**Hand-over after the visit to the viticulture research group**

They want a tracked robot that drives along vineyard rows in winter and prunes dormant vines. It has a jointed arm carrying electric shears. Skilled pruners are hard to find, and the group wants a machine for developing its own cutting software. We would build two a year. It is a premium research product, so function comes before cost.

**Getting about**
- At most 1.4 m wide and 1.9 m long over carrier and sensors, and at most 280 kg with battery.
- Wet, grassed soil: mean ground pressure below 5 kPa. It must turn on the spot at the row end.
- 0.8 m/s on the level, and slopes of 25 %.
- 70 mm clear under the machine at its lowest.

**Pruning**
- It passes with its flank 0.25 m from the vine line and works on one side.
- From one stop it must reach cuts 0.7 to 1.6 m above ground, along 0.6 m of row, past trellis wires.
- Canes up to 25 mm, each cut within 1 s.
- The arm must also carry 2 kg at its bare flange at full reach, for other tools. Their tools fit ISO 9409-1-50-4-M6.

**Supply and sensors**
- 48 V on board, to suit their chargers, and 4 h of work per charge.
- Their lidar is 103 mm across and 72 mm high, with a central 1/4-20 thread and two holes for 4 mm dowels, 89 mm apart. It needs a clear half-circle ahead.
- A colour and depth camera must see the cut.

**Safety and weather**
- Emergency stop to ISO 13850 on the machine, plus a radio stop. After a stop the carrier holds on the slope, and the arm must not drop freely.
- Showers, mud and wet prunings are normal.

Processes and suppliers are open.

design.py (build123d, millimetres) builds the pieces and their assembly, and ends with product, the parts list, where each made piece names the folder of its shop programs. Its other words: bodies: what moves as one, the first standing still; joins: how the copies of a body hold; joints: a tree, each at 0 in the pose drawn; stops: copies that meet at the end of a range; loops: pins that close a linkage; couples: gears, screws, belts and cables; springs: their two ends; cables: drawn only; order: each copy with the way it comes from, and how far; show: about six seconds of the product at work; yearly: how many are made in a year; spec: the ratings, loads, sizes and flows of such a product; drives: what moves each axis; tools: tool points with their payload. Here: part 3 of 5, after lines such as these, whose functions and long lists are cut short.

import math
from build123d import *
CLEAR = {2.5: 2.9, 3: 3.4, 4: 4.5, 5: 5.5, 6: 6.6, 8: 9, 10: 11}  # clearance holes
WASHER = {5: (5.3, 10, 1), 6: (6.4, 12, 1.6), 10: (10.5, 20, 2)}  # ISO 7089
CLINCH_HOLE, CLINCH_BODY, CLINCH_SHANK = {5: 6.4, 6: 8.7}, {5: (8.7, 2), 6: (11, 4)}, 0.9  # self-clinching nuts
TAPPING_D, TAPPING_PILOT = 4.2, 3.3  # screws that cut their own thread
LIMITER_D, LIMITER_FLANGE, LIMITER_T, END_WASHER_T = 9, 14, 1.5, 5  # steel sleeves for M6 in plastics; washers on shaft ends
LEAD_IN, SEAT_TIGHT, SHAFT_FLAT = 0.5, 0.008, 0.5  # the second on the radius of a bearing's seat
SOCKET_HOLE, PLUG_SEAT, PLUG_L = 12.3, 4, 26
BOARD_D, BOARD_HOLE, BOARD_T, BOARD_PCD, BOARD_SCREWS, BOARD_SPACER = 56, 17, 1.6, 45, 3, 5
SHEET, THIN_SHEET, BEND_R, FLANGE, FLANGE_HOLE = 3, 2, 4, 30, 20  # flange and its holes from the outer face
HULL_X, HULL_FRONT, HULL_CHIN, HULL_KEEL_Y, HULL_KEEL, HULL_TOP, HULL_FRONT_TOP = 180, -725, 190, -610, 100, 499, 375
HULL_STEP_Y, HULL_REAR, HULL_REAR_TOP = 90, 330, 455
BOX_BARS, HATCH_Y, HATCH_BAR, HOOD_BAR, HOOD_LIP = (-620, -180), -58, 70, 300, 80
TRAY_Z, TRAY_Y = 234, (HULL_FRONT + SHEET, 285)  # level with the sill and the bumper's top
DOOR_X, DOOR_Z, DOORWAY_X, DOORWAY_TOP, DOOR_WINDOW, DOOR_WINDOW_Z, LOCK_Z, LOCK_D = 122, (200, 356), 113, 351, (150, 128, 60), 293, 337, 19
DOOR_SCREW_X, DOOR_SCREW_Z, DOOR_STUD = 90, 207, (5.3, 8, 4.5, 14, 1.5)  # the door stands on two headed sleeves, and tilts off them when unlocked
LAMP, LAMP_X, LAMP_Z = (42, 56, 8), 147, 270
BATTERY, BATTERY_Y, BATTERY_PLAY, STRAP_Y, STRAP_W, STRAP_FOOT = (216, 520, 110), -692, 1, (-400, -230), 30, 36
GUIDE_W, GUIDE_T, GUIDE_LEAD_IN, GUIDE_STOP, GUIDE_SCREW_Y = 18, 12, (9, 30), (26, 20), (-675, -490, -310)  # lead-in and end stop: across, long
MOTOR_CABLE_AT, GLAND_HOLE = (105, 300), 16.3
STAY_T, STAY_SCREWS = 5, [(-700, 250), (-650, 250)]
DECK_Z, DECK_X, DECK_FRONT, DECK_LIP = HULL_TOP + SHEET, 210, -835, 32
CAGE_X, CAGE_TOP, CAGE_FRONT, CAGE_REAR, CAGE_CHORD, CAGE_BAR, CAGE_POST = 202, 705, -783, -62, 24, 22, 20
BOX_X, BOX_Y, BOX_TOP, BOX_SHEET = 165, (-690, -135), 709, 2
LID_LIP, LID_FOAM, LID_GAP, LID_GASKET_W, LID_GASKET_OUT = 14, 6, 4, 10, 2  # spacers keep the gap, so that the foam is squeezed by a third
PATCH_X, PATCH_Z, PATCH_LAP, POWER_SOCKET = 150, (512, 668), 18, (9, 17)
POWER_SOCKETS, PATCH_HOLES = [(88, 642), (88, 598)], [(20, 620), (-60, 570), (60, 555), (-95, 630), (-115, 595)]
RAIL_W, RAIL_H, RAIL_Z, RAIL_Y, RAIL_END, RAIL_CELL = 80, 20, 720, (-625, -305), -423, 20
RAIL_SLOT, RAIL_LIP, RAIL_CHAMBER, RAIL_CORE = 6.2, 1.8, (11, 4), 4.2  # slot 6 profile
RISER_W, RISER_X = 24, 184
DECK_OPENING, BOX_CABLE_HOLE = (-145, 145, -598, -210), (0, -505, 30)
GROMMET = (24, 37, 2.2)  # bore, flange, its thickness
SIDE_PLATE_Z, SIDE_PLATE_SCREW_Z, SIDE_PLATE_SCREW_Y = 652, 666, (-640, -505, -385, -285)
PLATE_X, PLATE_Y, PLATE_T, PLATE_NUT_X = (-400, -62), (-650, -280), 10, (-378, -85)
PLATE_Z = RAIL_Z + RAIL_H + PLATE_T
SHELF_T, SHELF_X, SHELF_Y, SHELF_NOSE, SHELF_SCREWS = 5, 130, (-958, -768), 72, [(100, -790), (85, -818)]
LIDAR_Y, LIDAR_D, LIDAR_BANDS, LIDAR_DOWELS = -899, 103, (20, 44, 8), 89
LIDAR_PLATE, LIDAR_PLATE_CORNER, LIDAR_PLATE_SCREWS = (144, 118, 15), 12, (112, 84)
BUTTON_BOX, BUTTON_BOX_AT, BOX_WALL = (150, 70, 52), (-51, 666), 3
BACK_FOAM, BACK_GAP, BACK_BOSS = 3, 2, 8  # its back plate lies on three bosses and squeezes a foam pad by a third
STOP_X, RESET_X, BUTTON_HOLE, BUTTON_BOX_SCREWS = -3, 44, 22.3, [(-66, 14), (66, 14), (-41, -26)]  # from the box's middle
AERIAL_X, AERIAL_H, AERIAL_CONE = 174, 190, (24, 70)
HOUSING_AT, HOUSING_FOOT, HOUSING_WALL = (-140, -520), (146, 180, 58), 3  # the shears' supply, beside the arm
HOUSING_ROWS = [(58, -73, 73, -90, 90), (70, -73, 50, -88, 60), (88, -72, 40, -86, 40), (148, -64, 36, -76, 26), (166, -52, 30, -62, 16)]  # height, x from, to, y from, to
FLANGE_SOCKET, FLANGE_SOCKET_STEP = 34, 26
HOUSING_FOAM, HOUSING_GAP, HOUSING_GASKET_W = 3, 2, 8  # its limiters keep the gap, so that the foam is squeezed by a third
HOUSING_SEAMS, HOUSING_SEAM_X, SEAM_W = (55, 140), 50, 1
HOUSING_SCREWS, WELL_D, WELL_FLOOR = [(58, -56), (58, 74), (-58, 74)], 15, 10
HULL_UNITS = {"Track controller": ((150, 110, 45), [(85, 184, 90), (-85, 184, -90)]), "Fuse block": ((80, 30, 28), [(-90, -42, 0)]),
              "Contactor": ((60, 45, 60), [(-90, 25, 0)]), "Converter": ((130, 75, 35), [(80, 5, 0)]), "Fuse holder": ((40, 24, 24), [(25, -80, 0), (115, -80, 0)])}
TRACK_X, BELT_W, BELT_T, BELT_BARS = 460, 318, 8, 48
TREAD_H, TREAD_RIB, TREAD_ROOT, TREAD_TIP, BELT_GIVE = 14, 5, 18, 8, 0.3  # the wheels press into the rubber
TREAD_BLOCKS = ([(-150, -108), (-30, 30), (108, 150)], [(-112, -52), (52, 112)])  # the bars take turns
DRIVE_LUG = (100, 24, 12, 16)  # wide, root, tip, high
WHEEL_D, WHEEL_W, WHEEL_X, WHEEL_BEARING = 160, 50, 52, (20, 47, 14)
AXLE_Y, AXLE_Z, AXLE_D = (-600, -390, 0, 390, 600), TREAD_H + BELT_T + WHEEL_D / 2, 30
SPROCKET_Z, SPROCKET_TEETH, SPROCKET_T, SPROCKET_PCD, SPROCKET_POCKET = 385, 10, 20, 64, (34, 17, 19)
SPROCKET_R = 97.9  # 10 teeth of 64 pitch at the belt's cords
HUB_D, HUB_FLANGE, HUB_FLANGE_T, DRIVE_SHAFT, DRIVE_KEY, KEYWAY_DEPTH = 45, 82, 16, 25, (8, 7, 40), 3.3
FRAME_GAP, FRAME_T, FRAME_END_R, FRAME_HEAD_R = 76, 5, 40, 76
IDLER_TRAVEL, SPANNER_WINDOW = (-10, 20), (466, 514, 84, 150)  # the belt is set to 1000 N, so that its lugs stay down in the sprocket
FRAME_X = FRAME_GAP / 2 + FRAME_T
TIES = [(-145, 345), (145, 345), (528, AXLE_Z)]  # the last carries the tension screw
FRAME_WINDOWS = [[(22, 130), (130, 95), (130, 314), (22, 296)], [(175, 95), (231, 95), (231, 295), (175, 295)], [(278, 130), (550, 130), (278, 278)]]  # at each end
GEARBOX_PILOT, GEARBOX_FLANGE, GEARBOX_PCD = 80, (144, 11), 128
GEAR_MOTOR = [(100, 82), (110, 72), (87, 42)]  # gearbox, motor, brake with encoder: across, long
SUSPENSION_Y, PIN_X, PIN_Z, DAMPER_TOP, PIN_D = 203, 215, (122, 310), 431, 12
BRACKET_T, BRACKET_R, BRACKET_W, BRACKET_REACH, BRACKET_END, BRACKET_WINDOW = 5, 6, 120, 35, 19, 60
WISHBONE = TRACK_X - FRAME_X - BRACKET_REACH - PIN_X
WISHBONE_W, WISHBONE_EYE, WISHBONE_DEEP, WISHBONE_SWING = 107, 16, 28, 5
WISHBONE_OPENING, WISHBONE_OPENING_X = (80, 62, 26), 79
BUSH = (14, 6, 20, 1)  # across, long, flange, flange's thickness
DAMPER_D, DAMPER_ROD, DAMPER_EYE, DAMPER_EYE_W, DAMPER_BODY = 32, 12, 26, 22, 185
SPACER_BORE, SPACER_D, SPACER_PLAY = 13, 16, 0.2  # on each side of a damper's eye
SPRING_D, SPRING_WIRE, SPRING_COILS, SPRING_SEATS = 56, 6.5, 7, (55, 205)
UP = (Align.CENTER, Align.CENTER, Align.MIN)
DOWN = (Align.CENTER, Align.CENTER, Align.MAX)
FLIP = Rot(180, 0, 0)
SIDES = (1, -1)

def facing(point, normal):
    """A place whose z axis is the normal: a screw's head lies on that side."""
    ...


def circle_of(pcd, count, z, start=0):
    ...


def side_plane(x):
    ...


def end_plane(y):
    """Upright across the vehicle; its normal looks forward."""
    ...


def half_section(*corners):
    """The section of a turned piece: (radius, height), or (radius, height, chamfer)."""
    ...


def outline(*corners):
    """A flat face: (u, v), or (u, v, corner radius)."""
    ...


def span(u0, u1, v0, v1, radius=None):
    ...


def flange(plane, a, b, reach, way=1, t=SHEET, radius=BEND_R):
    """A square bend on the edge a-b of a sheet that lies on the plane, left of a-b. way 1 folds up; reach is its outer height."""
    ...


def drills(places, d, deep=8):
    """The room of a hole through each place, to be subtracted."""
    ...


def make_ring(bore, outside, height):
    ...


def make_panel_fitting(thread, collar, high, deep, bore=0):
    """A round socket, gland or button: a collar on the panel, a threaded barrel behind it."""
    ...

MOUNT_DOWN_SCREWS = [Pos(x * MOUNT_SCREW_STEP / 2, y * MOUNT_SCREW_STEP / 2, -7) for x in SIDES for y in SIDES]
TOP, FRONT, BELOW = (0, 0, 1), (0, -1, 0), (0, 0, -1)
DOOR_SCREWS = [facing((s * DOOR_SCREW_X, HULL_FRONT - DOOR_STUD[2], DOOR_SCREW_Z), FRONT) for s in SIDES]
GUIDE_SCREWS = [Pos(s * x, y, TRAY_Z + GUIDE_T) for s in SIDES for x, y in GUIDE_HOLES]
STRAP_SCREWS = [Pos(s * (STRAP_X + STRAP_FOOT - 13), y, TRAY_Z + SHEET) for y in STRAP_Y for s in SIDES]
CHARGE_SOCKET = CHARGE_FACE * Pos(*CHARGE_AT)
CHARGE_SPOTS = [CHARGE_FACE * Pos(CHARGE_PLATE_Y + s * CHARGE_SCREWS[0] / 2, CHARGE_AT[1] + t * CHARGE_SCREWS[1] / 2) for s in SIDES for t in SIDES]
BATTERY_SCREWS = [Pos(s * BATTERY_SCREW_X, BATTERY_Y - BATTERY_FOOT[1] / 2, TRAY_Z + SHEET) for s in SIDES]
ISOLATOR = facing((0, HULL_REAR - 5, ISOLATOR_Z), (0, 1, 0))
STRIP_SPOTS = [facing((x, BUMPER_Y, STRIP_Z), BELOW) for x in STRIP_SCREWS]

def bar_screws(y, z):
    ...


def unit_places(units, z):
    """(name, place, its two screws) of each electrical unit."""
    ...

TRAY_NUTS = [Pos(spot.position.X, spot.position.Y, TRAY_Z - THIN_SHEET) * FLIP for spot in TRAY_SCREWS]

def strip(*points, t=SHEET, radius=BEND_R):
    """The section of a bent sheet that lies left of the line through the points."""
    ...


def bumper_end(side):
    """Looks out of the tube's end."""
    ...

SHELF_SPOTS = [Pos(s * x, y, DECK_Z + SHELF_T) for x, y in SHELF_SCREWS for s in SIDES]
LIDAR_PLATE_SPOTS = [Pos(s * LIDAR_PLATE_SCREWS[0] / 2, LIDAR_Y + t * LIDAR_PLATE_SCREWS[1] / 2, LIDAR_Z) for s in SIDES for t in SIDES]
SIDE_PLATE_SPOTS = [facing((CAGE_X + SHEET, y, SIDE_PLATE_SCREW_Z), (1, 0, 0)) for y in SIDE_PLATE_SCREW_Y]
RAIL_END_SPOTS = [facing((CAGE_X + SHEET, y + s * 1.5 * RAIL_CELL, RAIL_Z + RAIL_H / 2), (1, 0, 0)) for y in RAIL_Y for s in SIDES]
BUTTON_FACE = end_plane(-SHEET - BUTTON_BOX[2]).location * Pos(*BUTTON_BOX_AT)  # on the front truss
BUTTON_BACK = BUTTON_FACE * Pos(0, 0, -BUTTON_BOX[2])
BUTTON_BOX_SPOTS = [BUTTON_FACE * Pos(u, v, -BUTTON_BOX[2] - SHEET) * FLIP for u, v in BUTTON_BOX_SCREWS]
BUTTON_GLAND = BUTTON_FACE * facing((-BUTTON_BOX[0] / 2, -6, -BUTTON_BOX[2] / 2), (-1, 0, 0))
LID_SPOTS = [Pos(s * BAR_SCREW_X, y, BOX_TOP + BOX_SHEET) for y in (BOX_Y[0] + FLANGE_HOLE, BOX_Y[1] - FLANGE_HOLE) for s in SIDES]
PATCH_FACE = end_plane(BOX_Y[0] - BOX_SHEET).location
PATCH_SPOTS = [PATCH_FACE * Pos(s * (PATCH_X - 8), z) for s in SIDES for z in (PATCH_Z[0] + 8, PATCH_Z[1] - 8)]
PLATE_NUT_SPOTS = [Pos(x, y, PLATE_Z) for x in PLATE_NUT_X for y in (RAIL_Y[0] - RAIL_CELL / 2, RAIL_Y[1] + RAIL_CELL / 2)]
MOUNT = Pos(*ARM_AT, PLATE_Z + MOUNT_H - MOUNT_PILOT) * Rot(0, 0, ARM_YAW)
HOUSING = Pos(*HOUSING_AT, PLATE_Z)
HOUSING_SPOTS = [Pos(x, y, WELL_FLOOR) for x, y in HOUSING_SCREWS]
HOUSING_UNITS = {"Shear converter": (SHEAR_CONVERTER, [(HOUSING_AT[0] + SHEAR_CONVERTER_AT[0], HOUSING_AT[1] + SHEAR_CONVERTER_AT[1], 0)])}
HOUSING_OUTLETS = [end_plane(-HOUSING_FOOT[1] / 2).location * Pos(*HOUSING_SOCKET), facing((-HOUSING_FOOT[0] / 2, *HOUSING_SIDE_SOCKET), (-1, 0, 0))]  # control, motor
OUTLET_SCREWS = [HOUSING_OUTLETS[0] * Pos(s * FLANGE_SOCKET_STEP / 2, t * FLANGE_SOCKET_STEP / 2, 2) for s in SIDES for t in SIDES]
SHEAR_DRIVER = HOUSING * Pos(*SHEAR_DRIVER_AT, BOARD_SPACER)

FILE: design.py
def make_grommet():
    bore, across, lip = GROMMET
    groove = BOX_CABLE_HOLE[2] / 2
    with BuildPart() as grommet:
        revolve(half_section((bore / 2, lip, 1), (across / 2, lip, 1), (across / 2, 0), (groove, 0), (groove, -BOX_SHEET), (groove + 1, -BOX_SHEET),
                             (groove - 1, -BOX_SHEET - 2 * lip), (bore / 2, -BOX_SHEET - 2 * lip, 0.5)), Axis.Z)
    return grommet.part


def box_end(window):
    web, half, low, top = end_plane(BOX_Y[0] + BOX_SHEET), BOX_X - BOX_SHEET, DECK_Z + BOX_SHEET, BOX_TOP - BOX_SHEET - BEND_R
    with BuildPart() as end:
        with BuildSketch(web):
            add(outline((-half, low, BEND_R + 0.5), (half, low, BEND_R + 0.5), (half, top), (-half, top)))
            if window:
                add(span(PATCH_LAP - PATCH_X, PATCH_X - PATCH_LAP, PATCH_Z[0] + PATCH_LAP, PATCH_Z[1] - PATCH_LAP + 8, 6), mode=Mode.SUBTRACT)
        extrude(amount=BOX_SHEET)
        add(flange(web, (half, top), (-half, top), FLANGE, -1, BOX_SHEET))
        add(drills(LID_SPOTS[:2] + (PATCH_SPOTS if window else []), CLINCH_HOLE[5]), mode=Mode.SUBTRACT)
    return end.part


def make_box_front():
    return box_end(True)


def make_box_back():
    return box_end(False)


def make_box_lid():
    """Its four lips hang outside the walls and shed the rain."""
    under, (front, rear) = Plane.XY.offset(BOX_TOP + LID_GAP), BOX_Y
    corners = [Vector(BOX_X, front), Vector(-BOX_X, front), Vector(-BOX_X, rear), Vector(BOX_X, rear)]
    with BuildPart() as lid:
        extrude(under * span(-BOX_X, BOX_X, front, rear), BOX_SHEET)
        for a, b in zip(corners[1:] + corners[:1], corners):
            relief = (b - a).normalized()
            add(flange(under, tuple(a + relief)[:2], tuple(b - relief)[:2], LID_LIP, -1, BOX_SHEET))
        add(drills(LID_SPOTS, CLEAR[5], 10), mode=Mode.SUBTRACT)
    return lid.part


def make_lid_gasket():
    """Stuck in the lid, and drawn free"""
    front, rear, half, w = BOX_Y[0] + BOX_SHEET + BEND_R, BOX_Y[1] - BOX_SHEET - BEND_R, BOX_X + LID_GASKET_OUT, LID_GASKET_W
    with BuildPart() as gasket:
        with BuildSketch(Plane.XY.offset(BOX_TOP + LID_GAP)):
            add(span(-half, half, front, rear, 1))
            add(span(w - half, half - w, front + w, rear - w, 3), mode=Mode.SUBTRACT)
        extrude(amount=-LID_FOAM)
    return gasket.part


def make_patch_panel():
    with BuildPart() as panel:
        with BuildSketch(PATCH_FACE):
            add(span(-PATCH_X, PATCH_X, *PATCH_Z, 4))
            with Locations(*POWER_SOCKETS):
                Rectangle(*POWER_SOCKET, mode=Mode.SUBTRACT)
            with Locations(*PATCH_HOLES):
                Circle(GLAND_HOLE / 2, mode=Mode.SUBTRACT)
        extrude(amount=-BOX_SHEET)
        add(drills(PATCH_SPOTS, CLEAR[5]), mode=Mode.SUBTRACT)
    return panel.part


def make_power_socket():
    with BuildPart() as socket:
        Box(POWER_SOCKET[0] + 2, POWER_SOCKET[1] + 2, 8, align=UP)
        Box(POWER_SOCKET[0] - 0.1, POWER_SOCKET[1] - 0.1, 10, align=DOWN)
        with Locations((0, 0, 8)), GridLocations(1, 7.2, 1, 2):
            Hole(2.2, 7)
    return socket.part


def rail_section():
    """A 20 x 80 profile with ten slots and four core holes."""
    (wide, deep), lip = RAIL_CHAMBER, RAIL_LIP
    half = [(RAIL_SLOT / 2, 1), (RAIL_SLOT / 2, -lip), (wide / 2, -lip), (wide / 2, -lip - 1.7), (RAIL_SLOT / 2, -lip - deep)]
    cells = [(k - 1.5) * RAIL_CELL for k in range(4)]
    with BuildSketch() as profile:
        Rectangle(RAIL_W, RAIL_H)
        with Locations(*[Rot(0, 0, turn) * Pos(u, RAIL_H / 2) for u in cells for turn in (0, 180)], *[Rot(0, 0, turn) * Pos(0, RAIL_W / 2) for turn in (90, 270)]):
            add(outline(*half, *[(-u, v) for u, v in half[::-1]]), mode=Mode.SUBTRACT)
        with Locations(*[(u, 0) for u in cells]):
            Circle(RAIL_CORE / 2, mode=Mode.SUBTRACT)
    return profile.sketch


def make_rail():
    with BuildPart() as rail:
        extrude(side_plane(RAIL_END) * rail_section(), CAGE_X - RAIL_END, dir=(1, 0, 0))
        add(drills([Pos(s * RISER_X, 0) for s in SIDES], CLEAR[5], RAIL_H), mode=Mode.SUBTRACT)
        add(drills([facing((CAGE_X, s * 1.5 * RAIL_CELL, 0), (1, 0, 0)) for s in SIDES], 5, 14), mode=Mode.SUBTRACT)
    return rail.part


def make_slot_nut():
    half = [(RAIL_SLOT / 2 - 0.2, RAIL_LIP - 0.3), (RAIL_SLOT / 2 - 0.2, 0), (5.1, 0), (5.1, -1.5), (RAIL_SLOT / 2, -3.4)]
    with BuildPart() as nut:
        extrude(Plane.YZ * outline(*half, *[(-u, v) for u, v in half[::-1]]), 8, both=True)
        Hole(5 / 2)
    return nut.part


def make_riser():
    with BuildPart() as riser:
        with BuildSketch():
            RectangleRounded(RISER_W, RAIL_W, 3)
            Circle(CLEAR[5] / 2, mode=Mode.SUBTRACT)
        extrude(amount=RAIL_Z - CAGE_TOP)
    return riser.part


def make_side_plate():
    with BuildPart() as plate:
        extrude(side_plane(CAGE_X) * span(RAIL_Y[0] - RAIL_W / 2, RAIL_Y[1] + RAIL_W / 2, SIDE_PLATE_Z, RAIL_Z + RAIL_H, 3), SHEET)
        add(drills(SIDE_PLATE_SPOTS + RAIL_END_SPOTS, CLEAR[5]), mode=Mode.SUBTRACT)
    return plate.part


def make_arm_plate():
    with BuildPart() as plate:
        extrude(Pos(0, 0, PLATE_Z) * span(*PLATE_X, *PLATE_Y, 8), -PLATE_T)
        for spots, d in ((PLATE_NUT_SPOTS + [Pos(-RISER_X, y, PLATE_Z) for y in RAIL_Y], CLEAR[5]), ([MOUNT * spot for spot in MOUNT_DOWN_SCREWS], 6),
                         ([HOUSING * spot for spot in HOUSING_SPOTS], 6), (unit_places(HOUSING_UNITS, PLATE_Z)[0][2], 5),
                         ([SHEAR_DRIVER * spot for spot in circle_of(BOARD_PCD, BOARD_SCREWS, 0)], 2.5)):
            add(drills(spots, d, 30), mode=Mode.SUBTRACT)
    return plate.part

def make_supply_housing():
    """Covers the shears' converter and driver; open underneath, and screwed down from above through three wells."""
    (wide, long, _), w = HOUSING_FOOT, HOUSING_WALL
    rows = [(HOUSING_GAP, -wide / 2, wide / 2, -long / 2, long / 2), *HOUSING_ROWS]
    room = [(0, *rows[0][1:]), *[(z - w, *row) for z, *row in HOUSING_ROWS]]
    with BuildPart() as hollow:
        loft([Pos(0, 0, z) * span(x0 + w, x1 - w, y0 + w, y1 - w, 9 - w) for z, x0, x1, y0, y1 in room], ruled=True)
        with Locations(*HOUSING_SCREWS):
            Hole(WELL_D / 2 + w - 0.5)
    with BuildPart() as grooves:
        with Locations(*[(0, 0, z) for z in HOUSING_SEAMS]):
            Box(2 * wide, 2 * long, SEAM_W)
        with Locations((HOUSING_SEAM_X, -long / 2, 0)):
            Box(SEAM_W, 2 * w, HOUSING_SEAMS[0], align=UP)
        loft([Pos(0, 0, z) * span(x0 + SEAM_W, x1 - SEAM_W, y0 + SEAM_W, y1 - SEAM_W, 9 - SEAM_W) for z, x0, x1, y0, y1 in rows], ruled=True, mode=Mode.SUBTRACT)
    with BuildPart() as housing:
        loft([Pos(0, 0, z) * span(x0, x1, y0, y1, 9) for z, x0, x1, y0, y1 in rows], ruled=True)
        add(hollow.part, mode=Mode.SUBTRACT)
        with Locations(*HOUSING_SPOTS):
            Hole(LIMITER_D / 2 + 0.1, WELL_FLOOR)
            Cylinder(WELL_D / 2, HOUSING_ROWS[-1][0], align=UP, mode=Mode.SUBTRACT)
        add(drills(HOUSING_OUTLETS, SOCKET_HOLE, 5) + drills(OUTLET_SCREWS, CLEAR[3]), mode=Mode.SUBTRACT)
        add(grooves.part, mode=Mode.SUBTRACT)
        with BuildSketch(Plane.XY.offset(HOUSING_ROWS[-1][0])):
            with Locations((-11, -23)), GridLocations(38, 1, 2, 1):
                RectangleRounded(26, 50, 8)
        extrude(amount=-1.2, mode=Mode.SUBTRACT)
    return housing.part


def make_housing_gasket():
    """Stuck under the housing's rim and wells, and drawn free"""
    (wide, long, _), w = HOUSING_FOOT, HOUSING_GASKET_W
    with BuildPart() as gasket:
        with BuildSketch(Plane.XY.offset(HOUSING_GAP)):
            add(span(-wide / 2, wide / 2, -long / 2, long / 2, 9))
            add(span(w - wide / 2, wide / 2 - w, w - long / 2, long / 2 - w, 3), mode=Mode.SUBTRACT)
            with Locations(*HOUSING_SCREWS):
                Circle(WELL_D / 2 + HOUSING_WALL - 0.5)
                Circle(LIMITER_D / 2 + 0.25, mode=Mode.SUBTRACT)
        extrude(amount=-HOUSING_FOAM)
    return gasket.part


def make_flange_socket():
    with BuildPart() as socket:
        with BuildSketch():
            RectangleRounded(FLANGE_SOCKET, FLANGE_SOCKET, 4)
            Circle(4, mode=Mode.SUBTRACT)
            with GridLocations(FLANGE_SOCKET_STEP, FLANGE_SOCKET_STEP, 2, 2):
                Circle(CLEAR[3] / 2, mode=Mode.SUBTRACT)
        extrude(amount=2)
        add(make_panel_fitting(12, 16, 8, 10, 8))
    return socket.part


def make_lidar_shelf():
    front, rear = SHELF_Y
    with BuildPart() as shelf:
        half = [(SHELF_NOSE, front, 10), (SHELF_X, DECK_FRONT - 8, 15), (SHELF_X, rear, 8)]
        extrude(Pos(0, 0, DECK_Z) * outline(*half, *[(-x, y, r) for x, y, r in half[::-1]]), SHELF_T)
        add(drills(SHELF_SPOTS, CLEAR[5]) + drills(LIDAR_PLATE_SPOTS, 5, 25) + drills([Pos(0, LIDAR_Y, DECK_Z)], 7), mode=Mode.SUBTRACT)
    return shelf.part


def make_lidar_plate():
    with BuildPart() as plate:
        with BuildSketch():
            Rectangle(*LIDAR_PLATE[:2])
            chamfer(vertices(), LIDAR_PLATE_CORNER)
            Circle(7 / 2, mode=Mode.SUBTRACT)
            with GridLocations(*LIDAR_PLATE_SCREWS, 2, 2):
                Circle(CLEAR[5] / 2, mode=Mode.SUBTRACT)
            with GridLocations(LIDAR_DOWELS, 1, 2, 1):
                Circle(4 / 2 - 0.01, mode=Mode.SUBTRACT)
        extrude(amount=-LIDAR_PLATE[2])
    return plate.part


def make_lidar_band(index):
    """Ribbed base, window and cap."""
    with BuildPart() as band:
        Cylinder(LIDAR_D / 2 - (index == 1), LIDAR_BANDS[index], align=UP)
        if index == 2:
            fillet(band.edges().sort_by(Axis.Z)[-1], 2)
        if index != 1:
            with PolarLocations(LIDAR_D / 2, 48):
                Box(1.6, 2, 0.7 * LIDAR_BANDS[index], align=UP, mode=Mode.SUBTRACT)
        if index == 0:
            Hole(6.35 / 2, 9)  # 1/4-20 UNC
            with GridLocations(LIDAR_DOWELS, 1, 2, 1):
                Hole(4.1 / 2, 6)
    return band.part


def make_button_box():
    wide, high, deep = BUTTON_BOX
    with BuildPart() as box:
        with BuildSketch(BUTTON_FACE):
            RectangleRounded(wide, high, 6)
        extrude(amount=BOX_SHEET + BACK_GAP - deep)
        fillet(box.faces().sort_by(Axis.Y)[0].edges(), 2)
        with BuildSketch(BUTTON_FACE * Pos(0, 0, -BOX_WALL)):
            RectangleRounded(wide - 2 * BOX_WALL, high - 2 * BOX_WALL, 3)
            with Locations(*BUTTON_BOX_SCREWS):
                Circle(7, mode=Mode.SUBTRACT)
        extrude(amount=-deep, mode=Mode.SUBTRACT)
        with Locations(*[BUTTON_BACK * Pos(u, v, BOX_SHEET) for u, v in BUTTON_BOX_SCREWS]):
            Cylinder(BACK_BOSS / 2, BACK_GAP, align=UP)
        add(drills([BUTTON_FACE * Pos(u, 4) for u in (STOP_X, RESET_X)], BUTTON_HOLE, 4) + drills([BUTTON_GLAND], SOCKET_HOLE, 4) + drills(BUTTON_BOX_SPOTS, TAPPING_PILOT, 18), mode=Mode.SUBTRACT)
    return box.part


def button_back(thick, hole):
    """The back plate, or its foam pad drawn free"""
    with BuildPart() as back:
        with BuildSketch():
            RectangleRounded(*BUTTON_BOX[:2], 6)
            with Locations(*BUTTON_BOX_SCREWS):
                Circle(hole / 2, mode=Mode.SUBTRACT)
        extrude(amount=thick)
    return back.part


def make_button_back():
    return button_back(BOX_SHEET, CLEAR[4])


def make_button_gasket():
    return button_back(BACK_FOAM, BACK_BOSS + 0.5)


def make_stop_body():
    with BuildPart() as body:
        revolve(half_section((0, -20), (11, -20), (11, 0), (16, 0), (16, 11, 2), (6.05, 11), (6.05, -1), (0, -1)), Axis.Z)
    return body.part


def make_stop_head():
    with BuildPart() as head:
        revolve(half_section((0, 4), (6, 4), (6, 16), (15, 16, 1), (15, 30, 3), (6, 32), (0, 32)), Axis.Z)
    return head.part


def make_stop_contacts():
    with BuildPart() as block:
        with Locations((0, 0, -13)):
            Box(30, 30, 33, align=DOWN)
            Cylinder(11, 7, align=DOWN, mode=Mode.SUBTRACT)
    return block.part


def make_aerial():
    across, high = AERIAL_CONE
    with BuildPart() as aerial:
        revolve(half_section((0, -12), (3, -12), (3, 0), (across / 2, 0), (across / 2, 10, 1), (7, 0.45 * high), (3, high), (1, high + 3), (1, AERIAL_H - 6), (2, AERIAL_H - 5),
                             (2, AERIAL_H, 0.6), (0, AERIAL_H)), Axis.Z)
    return aerial.part


# ================================================================ track units
SLOPE = math.atan2(SPROCKET_Z - AXLE_Z, AXLE_Y[-1])
SPAN = math.hypot(SPROCKET_Z - AXLE_Z, AXLE_Y[-1])
OUTWARD = (1, 0, 0)
GEARBOX_FACE = side_plane(-FRAME_X).location * Pos(0, SPROCKET_Z)
GEARBOX_SCREWS = [GEARBOX_FACE * spot * FLIP for spot in circle_of(GEARBOX_PCD, 6, -GEARBOX_FLANGE[1])]
HUB_L = HUB_FLANGE_T + 2 * SPROCKET_T + 4


def triangle(end_r, head_r):
    """The loop round both idlers and the sprocket."""
    lean = SLOPE + math.asin((head_r - end_r) / SPAN)
    out = Vector(math.sin(lean), math.cos(lean))
    head, end = Vector(0, SPROCKET_Z), Vector(AXLE_Y[-1], AXLE_Z)
    right = [head + Vector(0, head_r), head + out * head_r, end + out * end_r, end + Vector(end_r, 0), end - Vector(0, end_r)]
    left = [Vector(-p.X, p.Y) for p in right]
    arc, line = Edge.make_three_point_arc, Edge.make_line
    return Wire([arc(left[1], right[0], right[1]), line(right[1], right[2]), arc(*right[2:]), line(right[4], left[4]), arc(*left[:1:-1]), line(left[2], left[1])])


def ridge(x0, x1, root, tip, high, lean=0):
    """A tapered bar along x that stands on z = 0 and sinks into the belt."""
    return Solid.make_loft([(Pos(0, 0, z) * span(x0 + cut, x1 - cut, -w / 2, w / 2)).outer_wire() for z, w, cut in ((-2, root, 0), (high, tip, lean))], ruled=True)


def make_belt():
    """Tread bars outside, drive lugs inside, one of each a pitch."""
    cords = triangle(WHEEL_D / 2 + BELT_T / 2, SPROCKET_R + BELT_T / 2)
    rib = ridge(1 - BELT_W / 2, BELT_W / 2 - 1, TREAD_ROOT + 2, TREAD_ROOT - 4, TREAD_RIB, 2)
    bars = [rib.fuse(*[ridge(*block, TREAD_ROOT, TREAD_TIP, TREAD_H, 7) for block in blocks]) for blocks in TREAD_BLOCKS]
    lug = ridge(-DRIVE_LUG[0] / 2, DRIVE_LUG[0] / 2, *DRIVE_LUG[1:], 3)
    crown = cords.param_at_point((0, SPROCKET_Z + SPROCKET_R + BELT_T / 2, 0))
    studs = []
    for k in range(BELT_BARS):
        here, along = cords.position_at((crown + k / BELT_BARS) % 1), cords.tangent_at((crown + k / BELT_BARS) % 1)
        out = along.cross(Vector(0, 0, 1))
        out *= math.copysign(1, out.dot(here - Vector(0, (AXLE_Z + SPROCKET_Z) / 2)))
        place = Plane(origin=(0, here.X, here.Y), x_dir=OUTWARD, z_dir=(0, out.X, out.Y)).location
        studs += [place * Pos(0, 0, BELT_T / 2) * bars[k % 2], place * FLIP * Pos(0, 0, BELT_T / 2) * lug]
    with BuildPart() as belt:
        with BuildSketch(Plane.YZ):
            add(Face(triangle(WHEEL_D / 2 + BELT_T, SPROCKET_R + BELT_T)))
            add(Face(triangle(WHEEL_D / 2 - BELT_GIVE, SPROCKET_R)), mode=Mode.SUBTRACT)
        extrude(amount=BELT_W / 2, both=True)
        add(studs)
    return belt.part


def make_frame_plate():
    with BuildPart() as plate:
        with BuildSketch(Plane.YZ):
            add(Face(triangle(FRAME_END_R, FRAME_HEAD_R)))
            with Locations(*[(y, AXLE_Z) for y in AXLE_Y[:-1]]):
                Circle(WHEEL_BEARING[0] / 2 + 0.15, mode=Mode.SUBTRACT)
            with Locations((AXLE_Y[-1] + sum(IDLER_TRAVEL) / 2, AXLE_Z)):
                SlotCenterToCenter(IDLER_TRAVEL[1] - IDLER_TRAVEL[0], WHEEL_BEARING[0] + 0.3, mode=Mode.SUBTRACT)
            add(span(*SPANNER_WINDOW, 8), mode=Mode.SUBTRACT)
            with Locations(*TIES):
                Circle(CLEAR[8] / 2, mode=Mode.SUBTRACT)
            with Locations((0, SPROCKET_Z)):
                Circle(GEARBOX_PILOT / 2 + 0.15, mode=Mode.SUBTRACT)
                with PolarLocations(GEARBOX_PCD / 2, 6):
                    Circle(5 / 2, mode=Mode.SUBTRACT)
            add([outline(*[(end * y, z, 15) for y, z in window]) for window in FRAME_WINDOWS for end in SIDES], mode=Mode.SUBTRACT)
        extrude(amount=FRAME_T, dir=OUTWARD)
    return plate.part


def make_axle():
    journal, half, end = WHEEL_BEARING[0] / 2 - 0.015, FRAME_GAP / 2, WHEEL_X + WHEEL_W - 4.5
    with BuildPart() as axle:
        revolve(half_section((0, -end), (journal, -end, 1), (journal, -half), (AXLE_D / 2, -half, LEAD_IN), (AXLE_D / 2, half, LEAD_IN), (journal, half), (journal, end, 1), (0, end)), Axis.Z)
        with Locations((0, 0, -end), (0, 0, end)):
            Hole(8 / 2, 24)
    return axle.part


def make_frame_tie():
    """A spacer between the plates; the cross thread takes the tension screw."""
    half = FRAME_GAP / 2
    with BuildPart() as tie:
        revolve(half_section((0, -half), (AXLE_D / 2, -half, LEAD_IN), (AXLE_D / 2, half, LEAD_IN), (0, half)), Axis.Z)
        with Locations((0, 0, -half), (0, 0, half)):
            Hole(8 / 2, 20)
        with Locations(Rot(0, 90, 0)):
            Hole(12 / 2)
    return tie.part


def make_wheel():
    """Rubber on a ribbed nylon rim, with the outer rings of its two bearings; z = 0 is the frame plate."""
    z0, r, hub = WHEEL_X - FRAME_X, WHEEL_D / 2, WHEEL_BEARING[1] / 2
    z1, middle = z0 + WHEEL_W, z0 + WHEEL_W / 2
    half = [(14.2, z0 + 4), (hub, z0 + 4), (hub, z0), (hub + 8, z0, 1), (hub + 11, middle - 6), (r - 19, middle - 6), (r - 16, z0), (r, z0, 3)]
    with BuildPart() as wheel:
        revolve(half_section(*half, *[(p[0], z0 + z1 - p[1], *p[2:]) for p in half[::-1]]), Axis.Z)
        with Locations((0, 0, middle)), PolarLocations((hub + r) / 2 - 4, 6):
            Box(r - hub - 16, 6, WHEEL_W - 12)
    return wheel.part


def make_wheel_core():
    """The bearings' inner rings with their spacers."""
    z0, bore = WHEEL_X - FRAME_X + 4, WHEEL_BEARING[0] / 2
    with BuildPart() as core:
        revolve(half_section((bore, 0, LEAD_IN), (16, 0), (16, z0 - 0.2), (14.15, z0 - 0.2), (14.15, z0 + WHEEL_W - 7.8), (bore, z0 + WHEEL_W - 7.8)), Axis.Z)
    return core.part


def make_sprocket():
    """Ten pockets for the belt's lugs"""
    mouth, floor, deep = SPROCKET_POCKET
    with BuildPart() as disc:
        with BuildSketch():
            Circle(SPROCKET_R)
            with PolarLocations(0, SPROCKET_TEETH, -90):
                add(outline((-floor / 2, SPROCKET_R - deep, 6), (floor / 2, SPROCKET_R - deep, 6), (mouth / 2 + 1, SPROCKET_R + 1), (-mouth / 2 - 1, SPROCKET_R + 1)), mode=Mode.SUBTRACT)
            Circle(HUB_D / 2 + 0.05, mode=Mode.SUBTRACT)
            with PolarLocations(SPROCKET_PCD / 2, 3):
                Circle(LIMITER_D / 2, mode=Mode.SUBTRACT)
        extrude(amount=SPROCKET_T)
    return disc.part


def make_sprocket_hub():
    half = [(DRIVE_SHAFT / 2, HUB_L / 2, LEAD_IN), (HUB_D / 2, HUB_L / 2, 1), (HUB_D / 2, HUB_FLANGE_T / 2), (HUB_FLANGE / 2, HUB_FLANGE_T / 2, LEAD_IN)]
    with BuildPart() as hub:
        revolve(half_section(*half, *[(p[0], -p[1], *p[2:]) for p in half[::-1]]), Axis.Z)
        Box(DRIVE_SHAFT / 2 + KEYWAY_DEPTH, DRIVE_KEY[0], HUB_L, align=(Align.MIN, Align.CENTER, Align.CENTER), mode=Mode.SUBTRACT)  # DIN 6885
        with PolarLocations(SPROCKET_PCD / 2, 6):
            Hole(6 / 2)
    return hub.part


def make_gearbox():
    across, long = GEAR_MOTOR[0]
    with BuildPart() as case:
        revolve(half_section((0, -long), (across / 2, -long), (across / 2, -GEARBOX_FLANGE[1]), (GEARBOX_FLANGE[0] / 2, -GEARBOX_FLANGE[1], 1), (GEARBOX_FLANGE[0] / 2, 0),
                             (GEARBOX_PILOT / 2, 0), (GEARBOX_PILOT / 2, 5, 1), (17.55, 5), (17.55, -40), (0, -40)), Axis.Z)
        with PolarLocations(GEARBOX_PCD / 2, 6):
            Hole(CLEAR[5] / 2)
    return case.part


def make_track_motor():
    """Finned motor, then the spring-applied brake and the encoder under their cap."""
    (_, start), (across, long), (brake, cap) = GEAR_MOTOR
    with BuildPart() as motor:
        revolve(half_section((0, -start), (across / 2, -start, 2), (across / 2, -start - long, 2), (brake / 2, -start - long), (brake / 2, -start - long - cap, 5), (0, -start - long - cap)), Axis.Z)
        with Locations((0, 0, -start - long / 2)), PolarLocations(across / 2, 24):
            Box(8, 6, long - 16, mode=Mode.SUBTRACT)
    return motor.part


def make_gearbox_shaft():
    collar, end = FRAME_X - HUB_L / 2, FRAME_X + HUB_L / 2 - 1
    with BuildPart() as shaft:
        revolve(half_section((0, -40), (17.5, -40), (17.5, collar), (DRIVE_SHAFT / 2 - 0.01, collar), (DRIVE_SHAFT / 2 - 0.01, end, 1), (0, end)), Axis.Z)
        with Locations((DRIVE_SHAFT / 2 - 4, 0, FRAME_X)):
            add(make_drive_key(), mode=Mode.SUBTRACT)
        with Locations((0, 0, end)):
            Hole(8 / 2, 22)
    return shaft.part


def make_drive_key():
    with BuildPart() as key:
        with BuildSketch(Plane.YZ):
            SlotOverall(DRIVE_KEY[2], DRIVE_KEY[0], rotation=90)
        extrude(amount=DRIVE_KEY[1])
    return key.part


# ================================================================ suspension
def bracket(pins):
    """A channel whose back lies on x = 0, with pin holes through both legs."""
    reach, low, high = BRACKET_REACH + BRACKET_END, pins[0] - BRACKET_END, pins[-1] + BRACKET_END
    with BuildPart() as part:
        extrude(Pos(0, 0, low) * strip((reach, BRACKET_W / 2), (0, BRACKET_W / 2), (0, -BRACKET_W / 2), (reach, -BRACKET_W / 2), t=BRACKET_T, radius=BRACKET_R), high - low)
        fillet(part.edges().filter_by(Axis.Y).group_by(Axis.X)[-1], 12)
        add(drills([facing((BRACKET_REACH, 0, z), FRONT) for z in pins], PIN_D, BRACKET_W), mode=Mode.SUBTRACT)
        with BuildSketch(Plane.YZ):  # welded all round, like the outline
            with Locations((0, (low + high) / 2)):
                SlotOverall(high - low - BRACKET_WINDOW, BRACKET_WINDOW, rotation=90)
        extrude(amount=BRACKET_T, mode=Mode.SUBTRACT)
    return part.part


def make_hull_bracket():
    return bracket((*PIN_Z, DAMPER_TOP))


def make_knuckle():
    return bracket(PIN_Z)


def make_wishbone():
    """A channel with an opening for the damper."""
    half, eye, deep = WISHBONE_W / 2, WISHBONE_EYE, WISHBONE_DEEP
    with BuildPart() as arm:
        extrude(side_plane(-eye) * strip((-half, eye), (-half, -deep), (half, -deep), (half, eye), t=BRACKET_T, radius=BRACKET_R), WISHBONE + 2 * eye, dir=OUTWARD)
        fillet(arm.edges().filter_by(Axis.Y).group_by(Axis.Z)[-1], eye)
        add(drills([facing((x, 0, 0), FRONT) for x in (0, WISHBONE)], BUSH[0], WISHBONE_W), mode=Mode.SUBTRACT)
        with BuildSketch(Plane.XY.offset(-deep)):
            with Locations((WISHBONE_OPENING_X, 0)):
                RectangleRounded(*WISHBONE_OPENING)
        extrude(amount=BRACKET_T, mode=Mode.SUBTRACT)
    return arm.part


def damper_length(swing):
    """From eye to eye, with the wishbones lifted by so many degrees."""
    return math.hypot(WISHBONE * math.cos(math.radians(swing)), DAMPER_TOP - PIN_Z[0] - WISHBONE * math.sin(math.radians(swing)))


DAMPER_L = damper_length(0)
BUMP, DROOP, PISTON = DAMPER_L - damper_length(WISHBONE_SWING), damper_length(-WISHBONE_SWING) - DAMPER_L, (135, 147)


def damper_eye(z):
    return facing((0, DAMPER_EYE_W / 2, z), FRONT) * make_ring(PIN_D, DAMPER_EYE, DAMPER_EYE_W)


def make_damper_body():
    r, seat, rod = DAMPER_D / 2, SPRING_SEATS[0], DAMPER_ROD / 2 + 0.03
    with BuildPart() as body:
        revolve(half_section((0, 10), (8, 10), (8, 28), (r, 34), (r, seat - 7), (SPRING_D / 2, seat - 5, 1), (SPRING_D / 2, seat), (r, seat), (r, DAMPER_BODY, 2), (rod, DAMPER_BODY),
                             (rod, PISTON[1] + DROOP), (r - 3, PISTON[1] + DROOP), (r - 3, PISTON[0] - BUMP), (0, PISTON[0] - BUMP)), Axis.Z)
        add(damper_eye(0))
    return body.part


def make_damper_rod():
    r, seat, piston = DAMPER_ROD / 2, SPRING_SEATS[1], DAMPER_D / 2 - 3.03
    with BuildPart() as rod:
        revolve(half_section((0, PISTON[0]), (piston, PISTON[0]), (piston, PISTON[1]), (r, PISTON[1]), (r, seat), (SPRING_D / 2, seat), (SPRING_D / 2, seat + 4, 1), (9, seat + 12),
                             (9, DAMPER_L - 9), (0, DAMPER_L - 9)), Axis.Z)
        add(damper_eye(DAMPER_L))
    return rod.part


def make_damper_spring():
    """As fitted, with ground ends."""
    long, r = SPRING_SEATS[1] - SPRING_SEATS[0], (SPRING_D - SPRING_WIRE) / 2
    coil = Edge.make_helix(long / SPRING_COILS, long, r)
    with BuildPart() as spring:
        with BuildSketch(Plane(origin=coil @ 0, z_dir=coil % 0)):
            Circle(SPRING_WIRE / 2)
        sweep(path=coil, is_frenet=True)
        Box(2 * SPRING_D, 2 * SPRING_D, long, align=UP, mode=Mode.INTERSECT)
    return spring.part


# ================================================================ places, bodies and order of assembly
PLACES, BODIES, JOINS, JOINTS, COUPLES, LOOPS, DRIVES, SPRINGS, STOPS, CABLES = {}, {"chassis": []}, [], [], [], [], [], [], [], []
HERE, AHEAD, BACK = Location(), (0, 0, 1), (0, 0, -1)


def xyz(frame, *point):
    return [round(v, 3) for v in (frame * Pos(*point)).position]


def heading(frame, *way):
    return [round(v, 6) for v in (frame * Pos(*way)).position - frame.position]


def last(piece):
    return f"{piece}-{len(PLACES[piece])}"


class Stage:
    """Steps of assembly in one frame. What is put goes on the stage's body unless another is named."""

    def __init__(self, name, frame=HERE, body="chassis"):
        self.name, self.frame, self.body, self.steps = name, frame, body, []

    def aside(self, name, at=HERE, body=None):
        return Stage(f"{self.name}: {name}", self.frame * at, body or self.body)

    def copy(self, piece, at=HERE, body=None):
        PLACES.setdefault(piece, []).append(self.frame * at)
        BODIES.setdefault(body or self.body, []).append(last(piece))
        return last(piece)

    def step(self, copies, way=None, travel=None):
        self.steps.append({"put": copies, **({"from": heading(self.frame, *way), "travel": travel} if way else {})})

    def put(self, piece, at=HERE, way=None, travel=None, body=None, **joins):
        """joins: weld=copy, press=copy and so on."""
        name = self.copy(piece, at, body)
        self.step([name], way, travel)
        for kind, others in joins.items():
            JOINS.extend([name, other, kind] for other in ([others] if isinstance(others, str) else others))
        return name

    def fit(self, piece, spots, travel=30, body=None, **joins):
        """Screws, nuts and the like, each along its own axis."""
        return [self.put(piece, spot, heading(spot, *AHEAD), travel, body, **joins) for spot in spots]

    def steer(self, piece, at, *path):
        """Brought in by several straight moves, which are given from its place outward."""
        self.steps.append({"put": [self.copy(piece, at)], "path": [heading(self.frame, *move) for move in path]})

    def bring(self, stage, way, travel):
        self.steps.append({"group": stage.name, "steps": stage.steps})
        self.step(["@" + stage.name], way, travel)


def behind(spots, grip):
    """The far side of a screwed joint, where its nut lies."""
    return [spot * Pos(0, 0, -grip) * FLIP for spot in spots]


def joint(name, on, moves, frame, limits=None, kind="hinge", axis=AHEAD, **more):
    JOINTS.append({"name": name, "type": kind, "on": on, "moves": moves, "at": xyz(frame, 0, 0, 0), "axis": heading(frame, *axis), **({"range": limits} if limits else {}), **more})


def cable(d, finish, *runs):
    """Each run is a body, a frame and points in that frame."""
    CABLES.append({"d": d, "finish": finish, "through": [[body, xyz(frame, *point)] for body, frame, points in runs for point in points]})


def electrics(stage, units, z, screw, travel):
    for name, spot, screws in unit_places(units, z):
        stage.put(name, spot, TOP, travel)
        stage.fit(screw, screws)


def hull(robot):
    def with_nuts(name, piece, at, nuts, way, travel, weld):
        """A sheet gets its nuts pressed in before it is welded."""
        sheet = robot.aside(name)
        plate = sheet.put(piece, at, weld=weld)
        for d, spots in nuts.items():
            sheet.fit(f"Clinch nut M{d}", spots, 10, press=plate)
        robot.bring(sheet, way, travel)
        return plate

    belly, stays = robot.put("Hull belly"), {side: [facing((side * (HULL_X + STAY_T), y, z), (side, 0, 0)) for y, z in STAY_SCREWS] for side in SIDES}
    right = with_nuts("right side", "Hull socket side", HERE, {6: behind(stays[1], STAY_T + SHEET), 5: behind(CHARGE_SPOTS, THIN_SHEET + SHEET)}, OUTWARD, 30, belly)
    inner = [with_nuts("tray", "Tray", HERE, {5: TRAY_NUTS}, (-1, 0, 0), 400, right)]
    inner += [robot.put("Cross bar", Pos(0, y, z), TOP, 30, weld=right) for y, z in [(y, HULL_TOP) for y in (*BOX_BARS, HATCH_BAR)] + [(HOOD_BAR, HULL_REAR_TOP)]]
    left = with_nuts("left side", "Hull side", Pos(-HULL_X, 0), {6: behind(stays[-1], STAY_T + SHEET)}, (-1, 0, 0), 30, [belly, *inner])
    with_nuts("front", "Hull front", HERE, {5: behind(DOOR_SCREWS, DOOR_STUD[2] + SHEET)}, FRONT, 30, [left, right, inner[0]])
    for side, wall in zip(SIDES, (right, left)):
        for end in SIDES:
            robot.put("Hull bracket", Pos(side * HULL_X, end * SUSPENSION_Y) * Rot(0, 0, 90 - 90 * side), (side, 0, 0), 30, weld=wall)
    glands = [facing((side * HULL_X, *MOTOR_CABLE_AT), (side, 0, 0)) for side in SIDES]
    lamps = [end_plane(HULL_FRONT).location * Pos(side * LAMP_X, LAMP_Z) for side in SIDES]
    for piece, nut, spots in (("Cable gland", "Gland nut", glands), ("Lamp", "Panel nut", lamps)):
        robot.fit(piece, spots)
        robot.fit(nut, behind(spots, SHEET), 15)
    robot.put("Socket plate", HERE, OUTWARD, 20)
    robot.fit("Button screw M5x8", CHARGE_SPOTS)
    robot.fit("Charge socket", [CHARGE_SOCKET], 40)
    robot.fit("Charge socket nut", behind([CHARGE_SOCKET], THIN_SHEET + SHEET), 30)
    switch = [robot.copy("Isolator", ISOLATOR), robot.copy("Isolator knob", ISOLATOR, "isolator")]
    robot.step(switch, (0, 1, 0), 70)
    robot.fit("Isolator nut", behind([ISOLATOR], THIN_SHEET), 70)
    joint("isolator", "chassis", "isolator", ISOLATOR, [0, 90], holds_by=switch[::-1])
    electrics(robot, HULL_UNITS, TRAY_Z, "Cap screw M5x8", 300)
    for side in SIDES:  # in through the doorway
        robot.steer("Battery guide", Pos(0, 0, TRAY_Z + GUIDE_T / 2) * Rot(0, 90 - 90 * side, 0), (0, 0, 20), (-80 * side, 0, 0), (0, -600, 0))
    robot.fit("Button screw M5x16", GUIDE_SCREWS)
    for k, y in enumerate(STRAP_Y):
        robot.put("Battery strap", Pos(0, y, TRAY_Z), TOP, 300)
        robot.fit("Cap screw M5x8", STRAP_SCREWS[2 * k:2 * k + 2])
    robot.put("Battery", Pos(0, BATTERY_Y, TRAY_Z), FRONT, 600)
    robot.fit("Cap screw M5x8", BATTERY_SCREWS)
    door, lock = robot.aside("door"), end_plane(HULL_FRONT - SHEET).location * Pos(0, LOCK_Z)
    leaf = door.put("Battery door")
    barrel = door.fit("Lock barrel", [lock])[0]
    door.fit("Lock ring", behind([lock], SHEET), 15)
    robot.bring(door, FRONT, 30)
    JOINS.extend([leaf, stud, "rests"] for stud in robot.fit("Door stud", DOOR_SCREWS))
    robot.fit("Hexagon bolt M5x12", [spot * Pos(0, 0, DOOR_STUD[4]) for spot in DOOR_SCREWS])  # they stay in
    cam = robot.put("Lock cam", lock * Pos(0, 0, -2 * SHEET), (0, 1, 0), 10, "door lock")
    joint("door lock", "chassis", "door lock", lock, [0, 90], holds_by=[cam, barrel])
    bumper = robot.aside("bumper")
    tube = bumper.put("Bumper")
    for side in SIDES:
        bumper.put("Bumper stay", Pos(side * (HULL_X + STAY_T / 2) - STAY_T / 2, 0), (0, 1, 0), 30, weld=tube)
    bumper.fit("Bumper plug", [bumper_end(side) for side in SIDES], press=tube)
    bumper.put("Bumper strip", HERE, BELOW, 20)
    bumper.fit("Tapping screw 4.2x13", STRIP_SPOTS)
    robot.bring(bumper, FRONT, 120)
    robot.fit("Hexagon bolt M6x12", stays[1] + stays[-1], 15)
    robot.put("Rear hood", HERE, TOP, 120)
    robot.fit("Button screw M6x12", bar_screws(HOOD_BAR, HULL_REAR_TOP + SHEET))


def pins(stage, x, y, heights, body=None):
    """Shoulder screws through a bracket, with their heads toward the nearer end of the vehicle."""
    out = math.copysign(1, y)
    spots = [facing((x, y + out * BRACKET_W / 2, z), (0, out, 0)) for z in heights]
    stage.fit("Suspension pin", [spot * Pos(0, 0, -BRACKET_W) for spot in spots], BRACKET_W + 18, body)
    stage.fit("Washer M10", behind(spots, BRACKET_W), 17, body)
    stage.fit("Lock nut M10", behind(spots, BRACKET_W + WASHER[10][2]), 15, body)


def spacers(stage, piece, x, y, z, way, travel):
    """One on each side of a damper's eye."""
    for s in SIDES:
        stage.put(piece, facing((x, y + s * (DAMPER_EYE_W + SPACER_PLAY) / 2, z), (0, s, 0)), way, travel)

def suspension(unit, name, end):
    """Two wishbones and a coil-over damper at one end of a track unit."""
    y, inner, outer = end * SUSPENSION_Y, PIN_X - TRACK_X, PIN_X - TRACK_X + WISHBONE
    corner, frame = f"{name} {'rear' if xyz(unit.frame, 0, y, 0)[1] > 0 else 'front'}", unit.body
    lean = math.degrees(math.atan2(WISHBONE, DAMPER_TOP - PIN_Z[0]))
    top = Pos(inner, y, DAMPER_TOP) * Rot(0, 180 - lean, 0)

    def wishbone(level, at, way):
        arm = unit.aside(f"{corner} {level}", at, f"{corner} {level} wishbone")
        legs = arm.put("Wishbone")
        arm.fit("Bush", [facing((x, s * WISHBONE_W / 2, 0), (0, s, 0)) for x in (0, WISHBONE) for s in SIDES], 10, press=legs)
        unit.bring(arm, way, 120)
        return arm.body

    upper = wishbone("upper", Pos(inner, y, PIN_Z[1]), (-1, 0, 0))
    body, rod = unit.copy("Damper body", top, f"{corner} damper"), unit.copy("Damper rod", top, f"{corner} damper rod")
    spring = unit.copy("Damper spring", top * Pos(0, 0, SPRING_SEATS[0]), f"{corner} damper")
    unit.step([body, rod, spring], heading(top, *BACK), DAMPER_L)
    lower = wishbone("lower", Pos(inner, y, PIN_Z[0]), BELOW)
    spacers(unit, "Low spacer", outer, y, PIN_Z[0], (-1, 0, 0), WISHBONE + 40)
    pins(unit, outer, y, PIN_Z)
    at = lambda x, z: unit.frame * facing((x, y, z), FRONT)
    leads = end < 0  # this lower wishbone carries the frame; the others follow it through their pins
    joint(f"{name} suspension" if leads else lower, "chassis", lower, at(inner, PIN_Z[0]), [-WISHBONE_SWING, WISHBONE_SWING] if leads else None)
    if leads:
        joint(frame, lower, frame, at(outer, PIN_Z[0]))
        STOPS.extend({"joint": f"{name} suspension", "at": s * WISHBONE_SWING, "between": [rod, body]} for s in SIDES)
    joint(upper, "chassis", upper, at(inner, PIN_Z[1]))
    joint(f"{corner} damper", "chassis", f"{corner} damper", at(inner, DAMPER_TOP))
    joint(f"{corner} damper rod", f"{corner} damper", f"{corner} damper rod", unit.frame * top, [-BUMP, DROOP], "slide")
    for link, z in [(upper, PIN_Z[1]), (f"{corner} damper rod", PIN_Z[0])] + ([] if leads else [(lower, PIN_Z[0])]):
        LOOPS.append({"between": [link, frame], "at": xyz(unit.frame, outer, y, z), "axis": [0, 1, 0]})
    SPRINGS.append({"copy": spring, "from": [f"{corner} damper", xyz(unit.frame * top, 0, 0, SPRING_SEATS[0])], "to": [f"{corner} damper rod", xyz(unit.frame * top, 0, 0, SPRING_SEATS[1])]})


def track(robot, name, side):
    """The left unit is the right one turned about."""
    unit = robot.aside(f"{name} track", Pos(side * TRACK_X, 0) * Rot(0, 0, 90 - 90 * side), f"{name} track frame")
    drive, inward = f"{name} sprocket", (-1, 0, 0)
    plate = unit.put("Frame plate", Pos(-FRAME_X, 0))
    for end in SIDES:
        unit.put("Knuckle", Pos(-FRAME_X, end * SUSPENSION_Y) * Rot(0, 0, 180), inward, 30, weld=plate)
    shaft_frame = GEARBOX_FACE * Rot(0, 0, 90)
    motor = unit.aside("gear motor")
    case, shaft = motor.copy("Track gearbox", GEARBOX_FACE), motor.copy("Track gearbox shaft", shaft_frame, drive)
    motor.step([case, shaft, motor.copy("Track motor", GEARBOX_FACE)])
    motor.put("Drive key", shaft_frame * Pos(DRIVE_SHAFT / 2 - 4, 0, FRAME_X), TOP, 15, drive)
    unit.bring(motor, inward, 100)
    unit.fit("Cap screw M5x16", GEARBOX_SCREWS)
    wheel = unit.aside("sprocket", shaft_frame * Pos(0, 0, FRAME_X), drive)
    wheel.put("Sprocket hub")
    for turn in (HERE, Rot(0, 180, 0)):
        disc = wheel.fit("Sprocket", [turn * Pos(0, 0, HUB_FLANGE_T / 2)])[0]
        spots = [turn * spot for spot in circle_of(SPROCKET_PCD, 3, HUB_FLANGE_T / 2 + SPROCKET_T)]
        wheel.fit("Long limiter", spots)
        wheel.fit("Cap screw M6x30", [spot * Pos(0, 0, LIMITER_T) for spot in spots], 35)
    unit.bring(wheel, OUTWARD, 80)
    shaft_end = shaft_frame * Pos(0, 0, FRAME_X + HUB_L / 2)
    unit.fit("Shaft washer", [shaft_end], body=drive)
    unit.fit("Hexagon bolt M8x20", [shaft_end * Pos(0, 0, END_WASHER_T)], body=drive)
    across = lambda y, z: side_plane(0).location * Pos(y, z)
    unit.fit("Axle", [across(y, AXLE_Z) for y in AXLE_Y], 80)
    unit.fit("Frame tie", [across(*tie) for tie in TIES[:2]])
    tensioner = unit.aside("tensioner")
    tensioner.put("Frame tie", across(*TIES[2]))
    screw = tensioner.aside("screw")
    screw.put("Tension screw", facing((0, AXLE_Y[-1] - AXLE_D / 2 - 100, AXLE_Z), FRONT))
    screw.put("Thin nut M12", facing((0, TIES[2][0] - AXLE_D / 2, AXLE_Z), FRONT), (0, 1, 0), 90)
    tensioner.bring(screw, FRONT, 90)
    unit.bring(tensioner, OUTWARD, 80)
    unit.put("Frame plate", Pos(FRAME_GAP / 2, 0), OUTWARD, 80)
    unit.fit("Hexagon bolt M8x20", [facing((s * FRAME_X, *tie), (s, 0, 0)) for s in SIDES for tie in TIES])
    for end in (-1, 1):
        suspension(unit, name, end)
    joint(f"{name} track", unit.body, drive, unit.frame * across(0, SPROCKET_Z), axis=(0, 0, side))
    DRIVES.append({"joint": f"{name} track", "by": [case, shaft], "rated": 60, "peak": 120, "speed": 560, "brake": True})
    for row, way in (("inner", -1), ("outer", 1)):
        if way > 0:  # the belt slips on while the outer wheels are off
            unit.put("Belt", HERE, OUTWARD, BELT_W)
        for k, y in enumerate(AXLE_Y):
            hub, body = facing((way * FRAME_X, y, AXLE_Z), (way, 0, 0)), f"{name} {row} wheel {k + 1}"
            tyre = unit.copy("Wheel", hub, body)
            unit.step([tyre, unit.copy("Wheel core", hub)], (way, 0, 0), 130)
            core_end = hub * Pos(0, 0, WHEEL_X - FRAME_X + WHEEL_W - 3.8)
            unit.fit("Wheel washer", [core_end], 130)
            unit.fit("Hexagon bolt M8x20", [core_end * Pos(0, 0, END_WASHER_T)], 130)
            joint(body, unit.body, body, unit.frame * hub, axis=(0, 0, way * side))
            COUPLES.append({"follows": body, "drive": f"{name} track", "between": [tyre, disc], "belt": f"Belt-{1 if side > 0 else 2}"})
    robot.bring(unit, (side, 0, 0), 120)
    for end in SIDES:
        spacers(robot, "Top spacer", side * PIN_X, end * SUSPENSION_Y, DAMPER_TOP, TOP, 40)
        pins(robot, side * PIN_X, end * SUSPENSION_Y, (*PIN_Z, DAMPER_TOP))
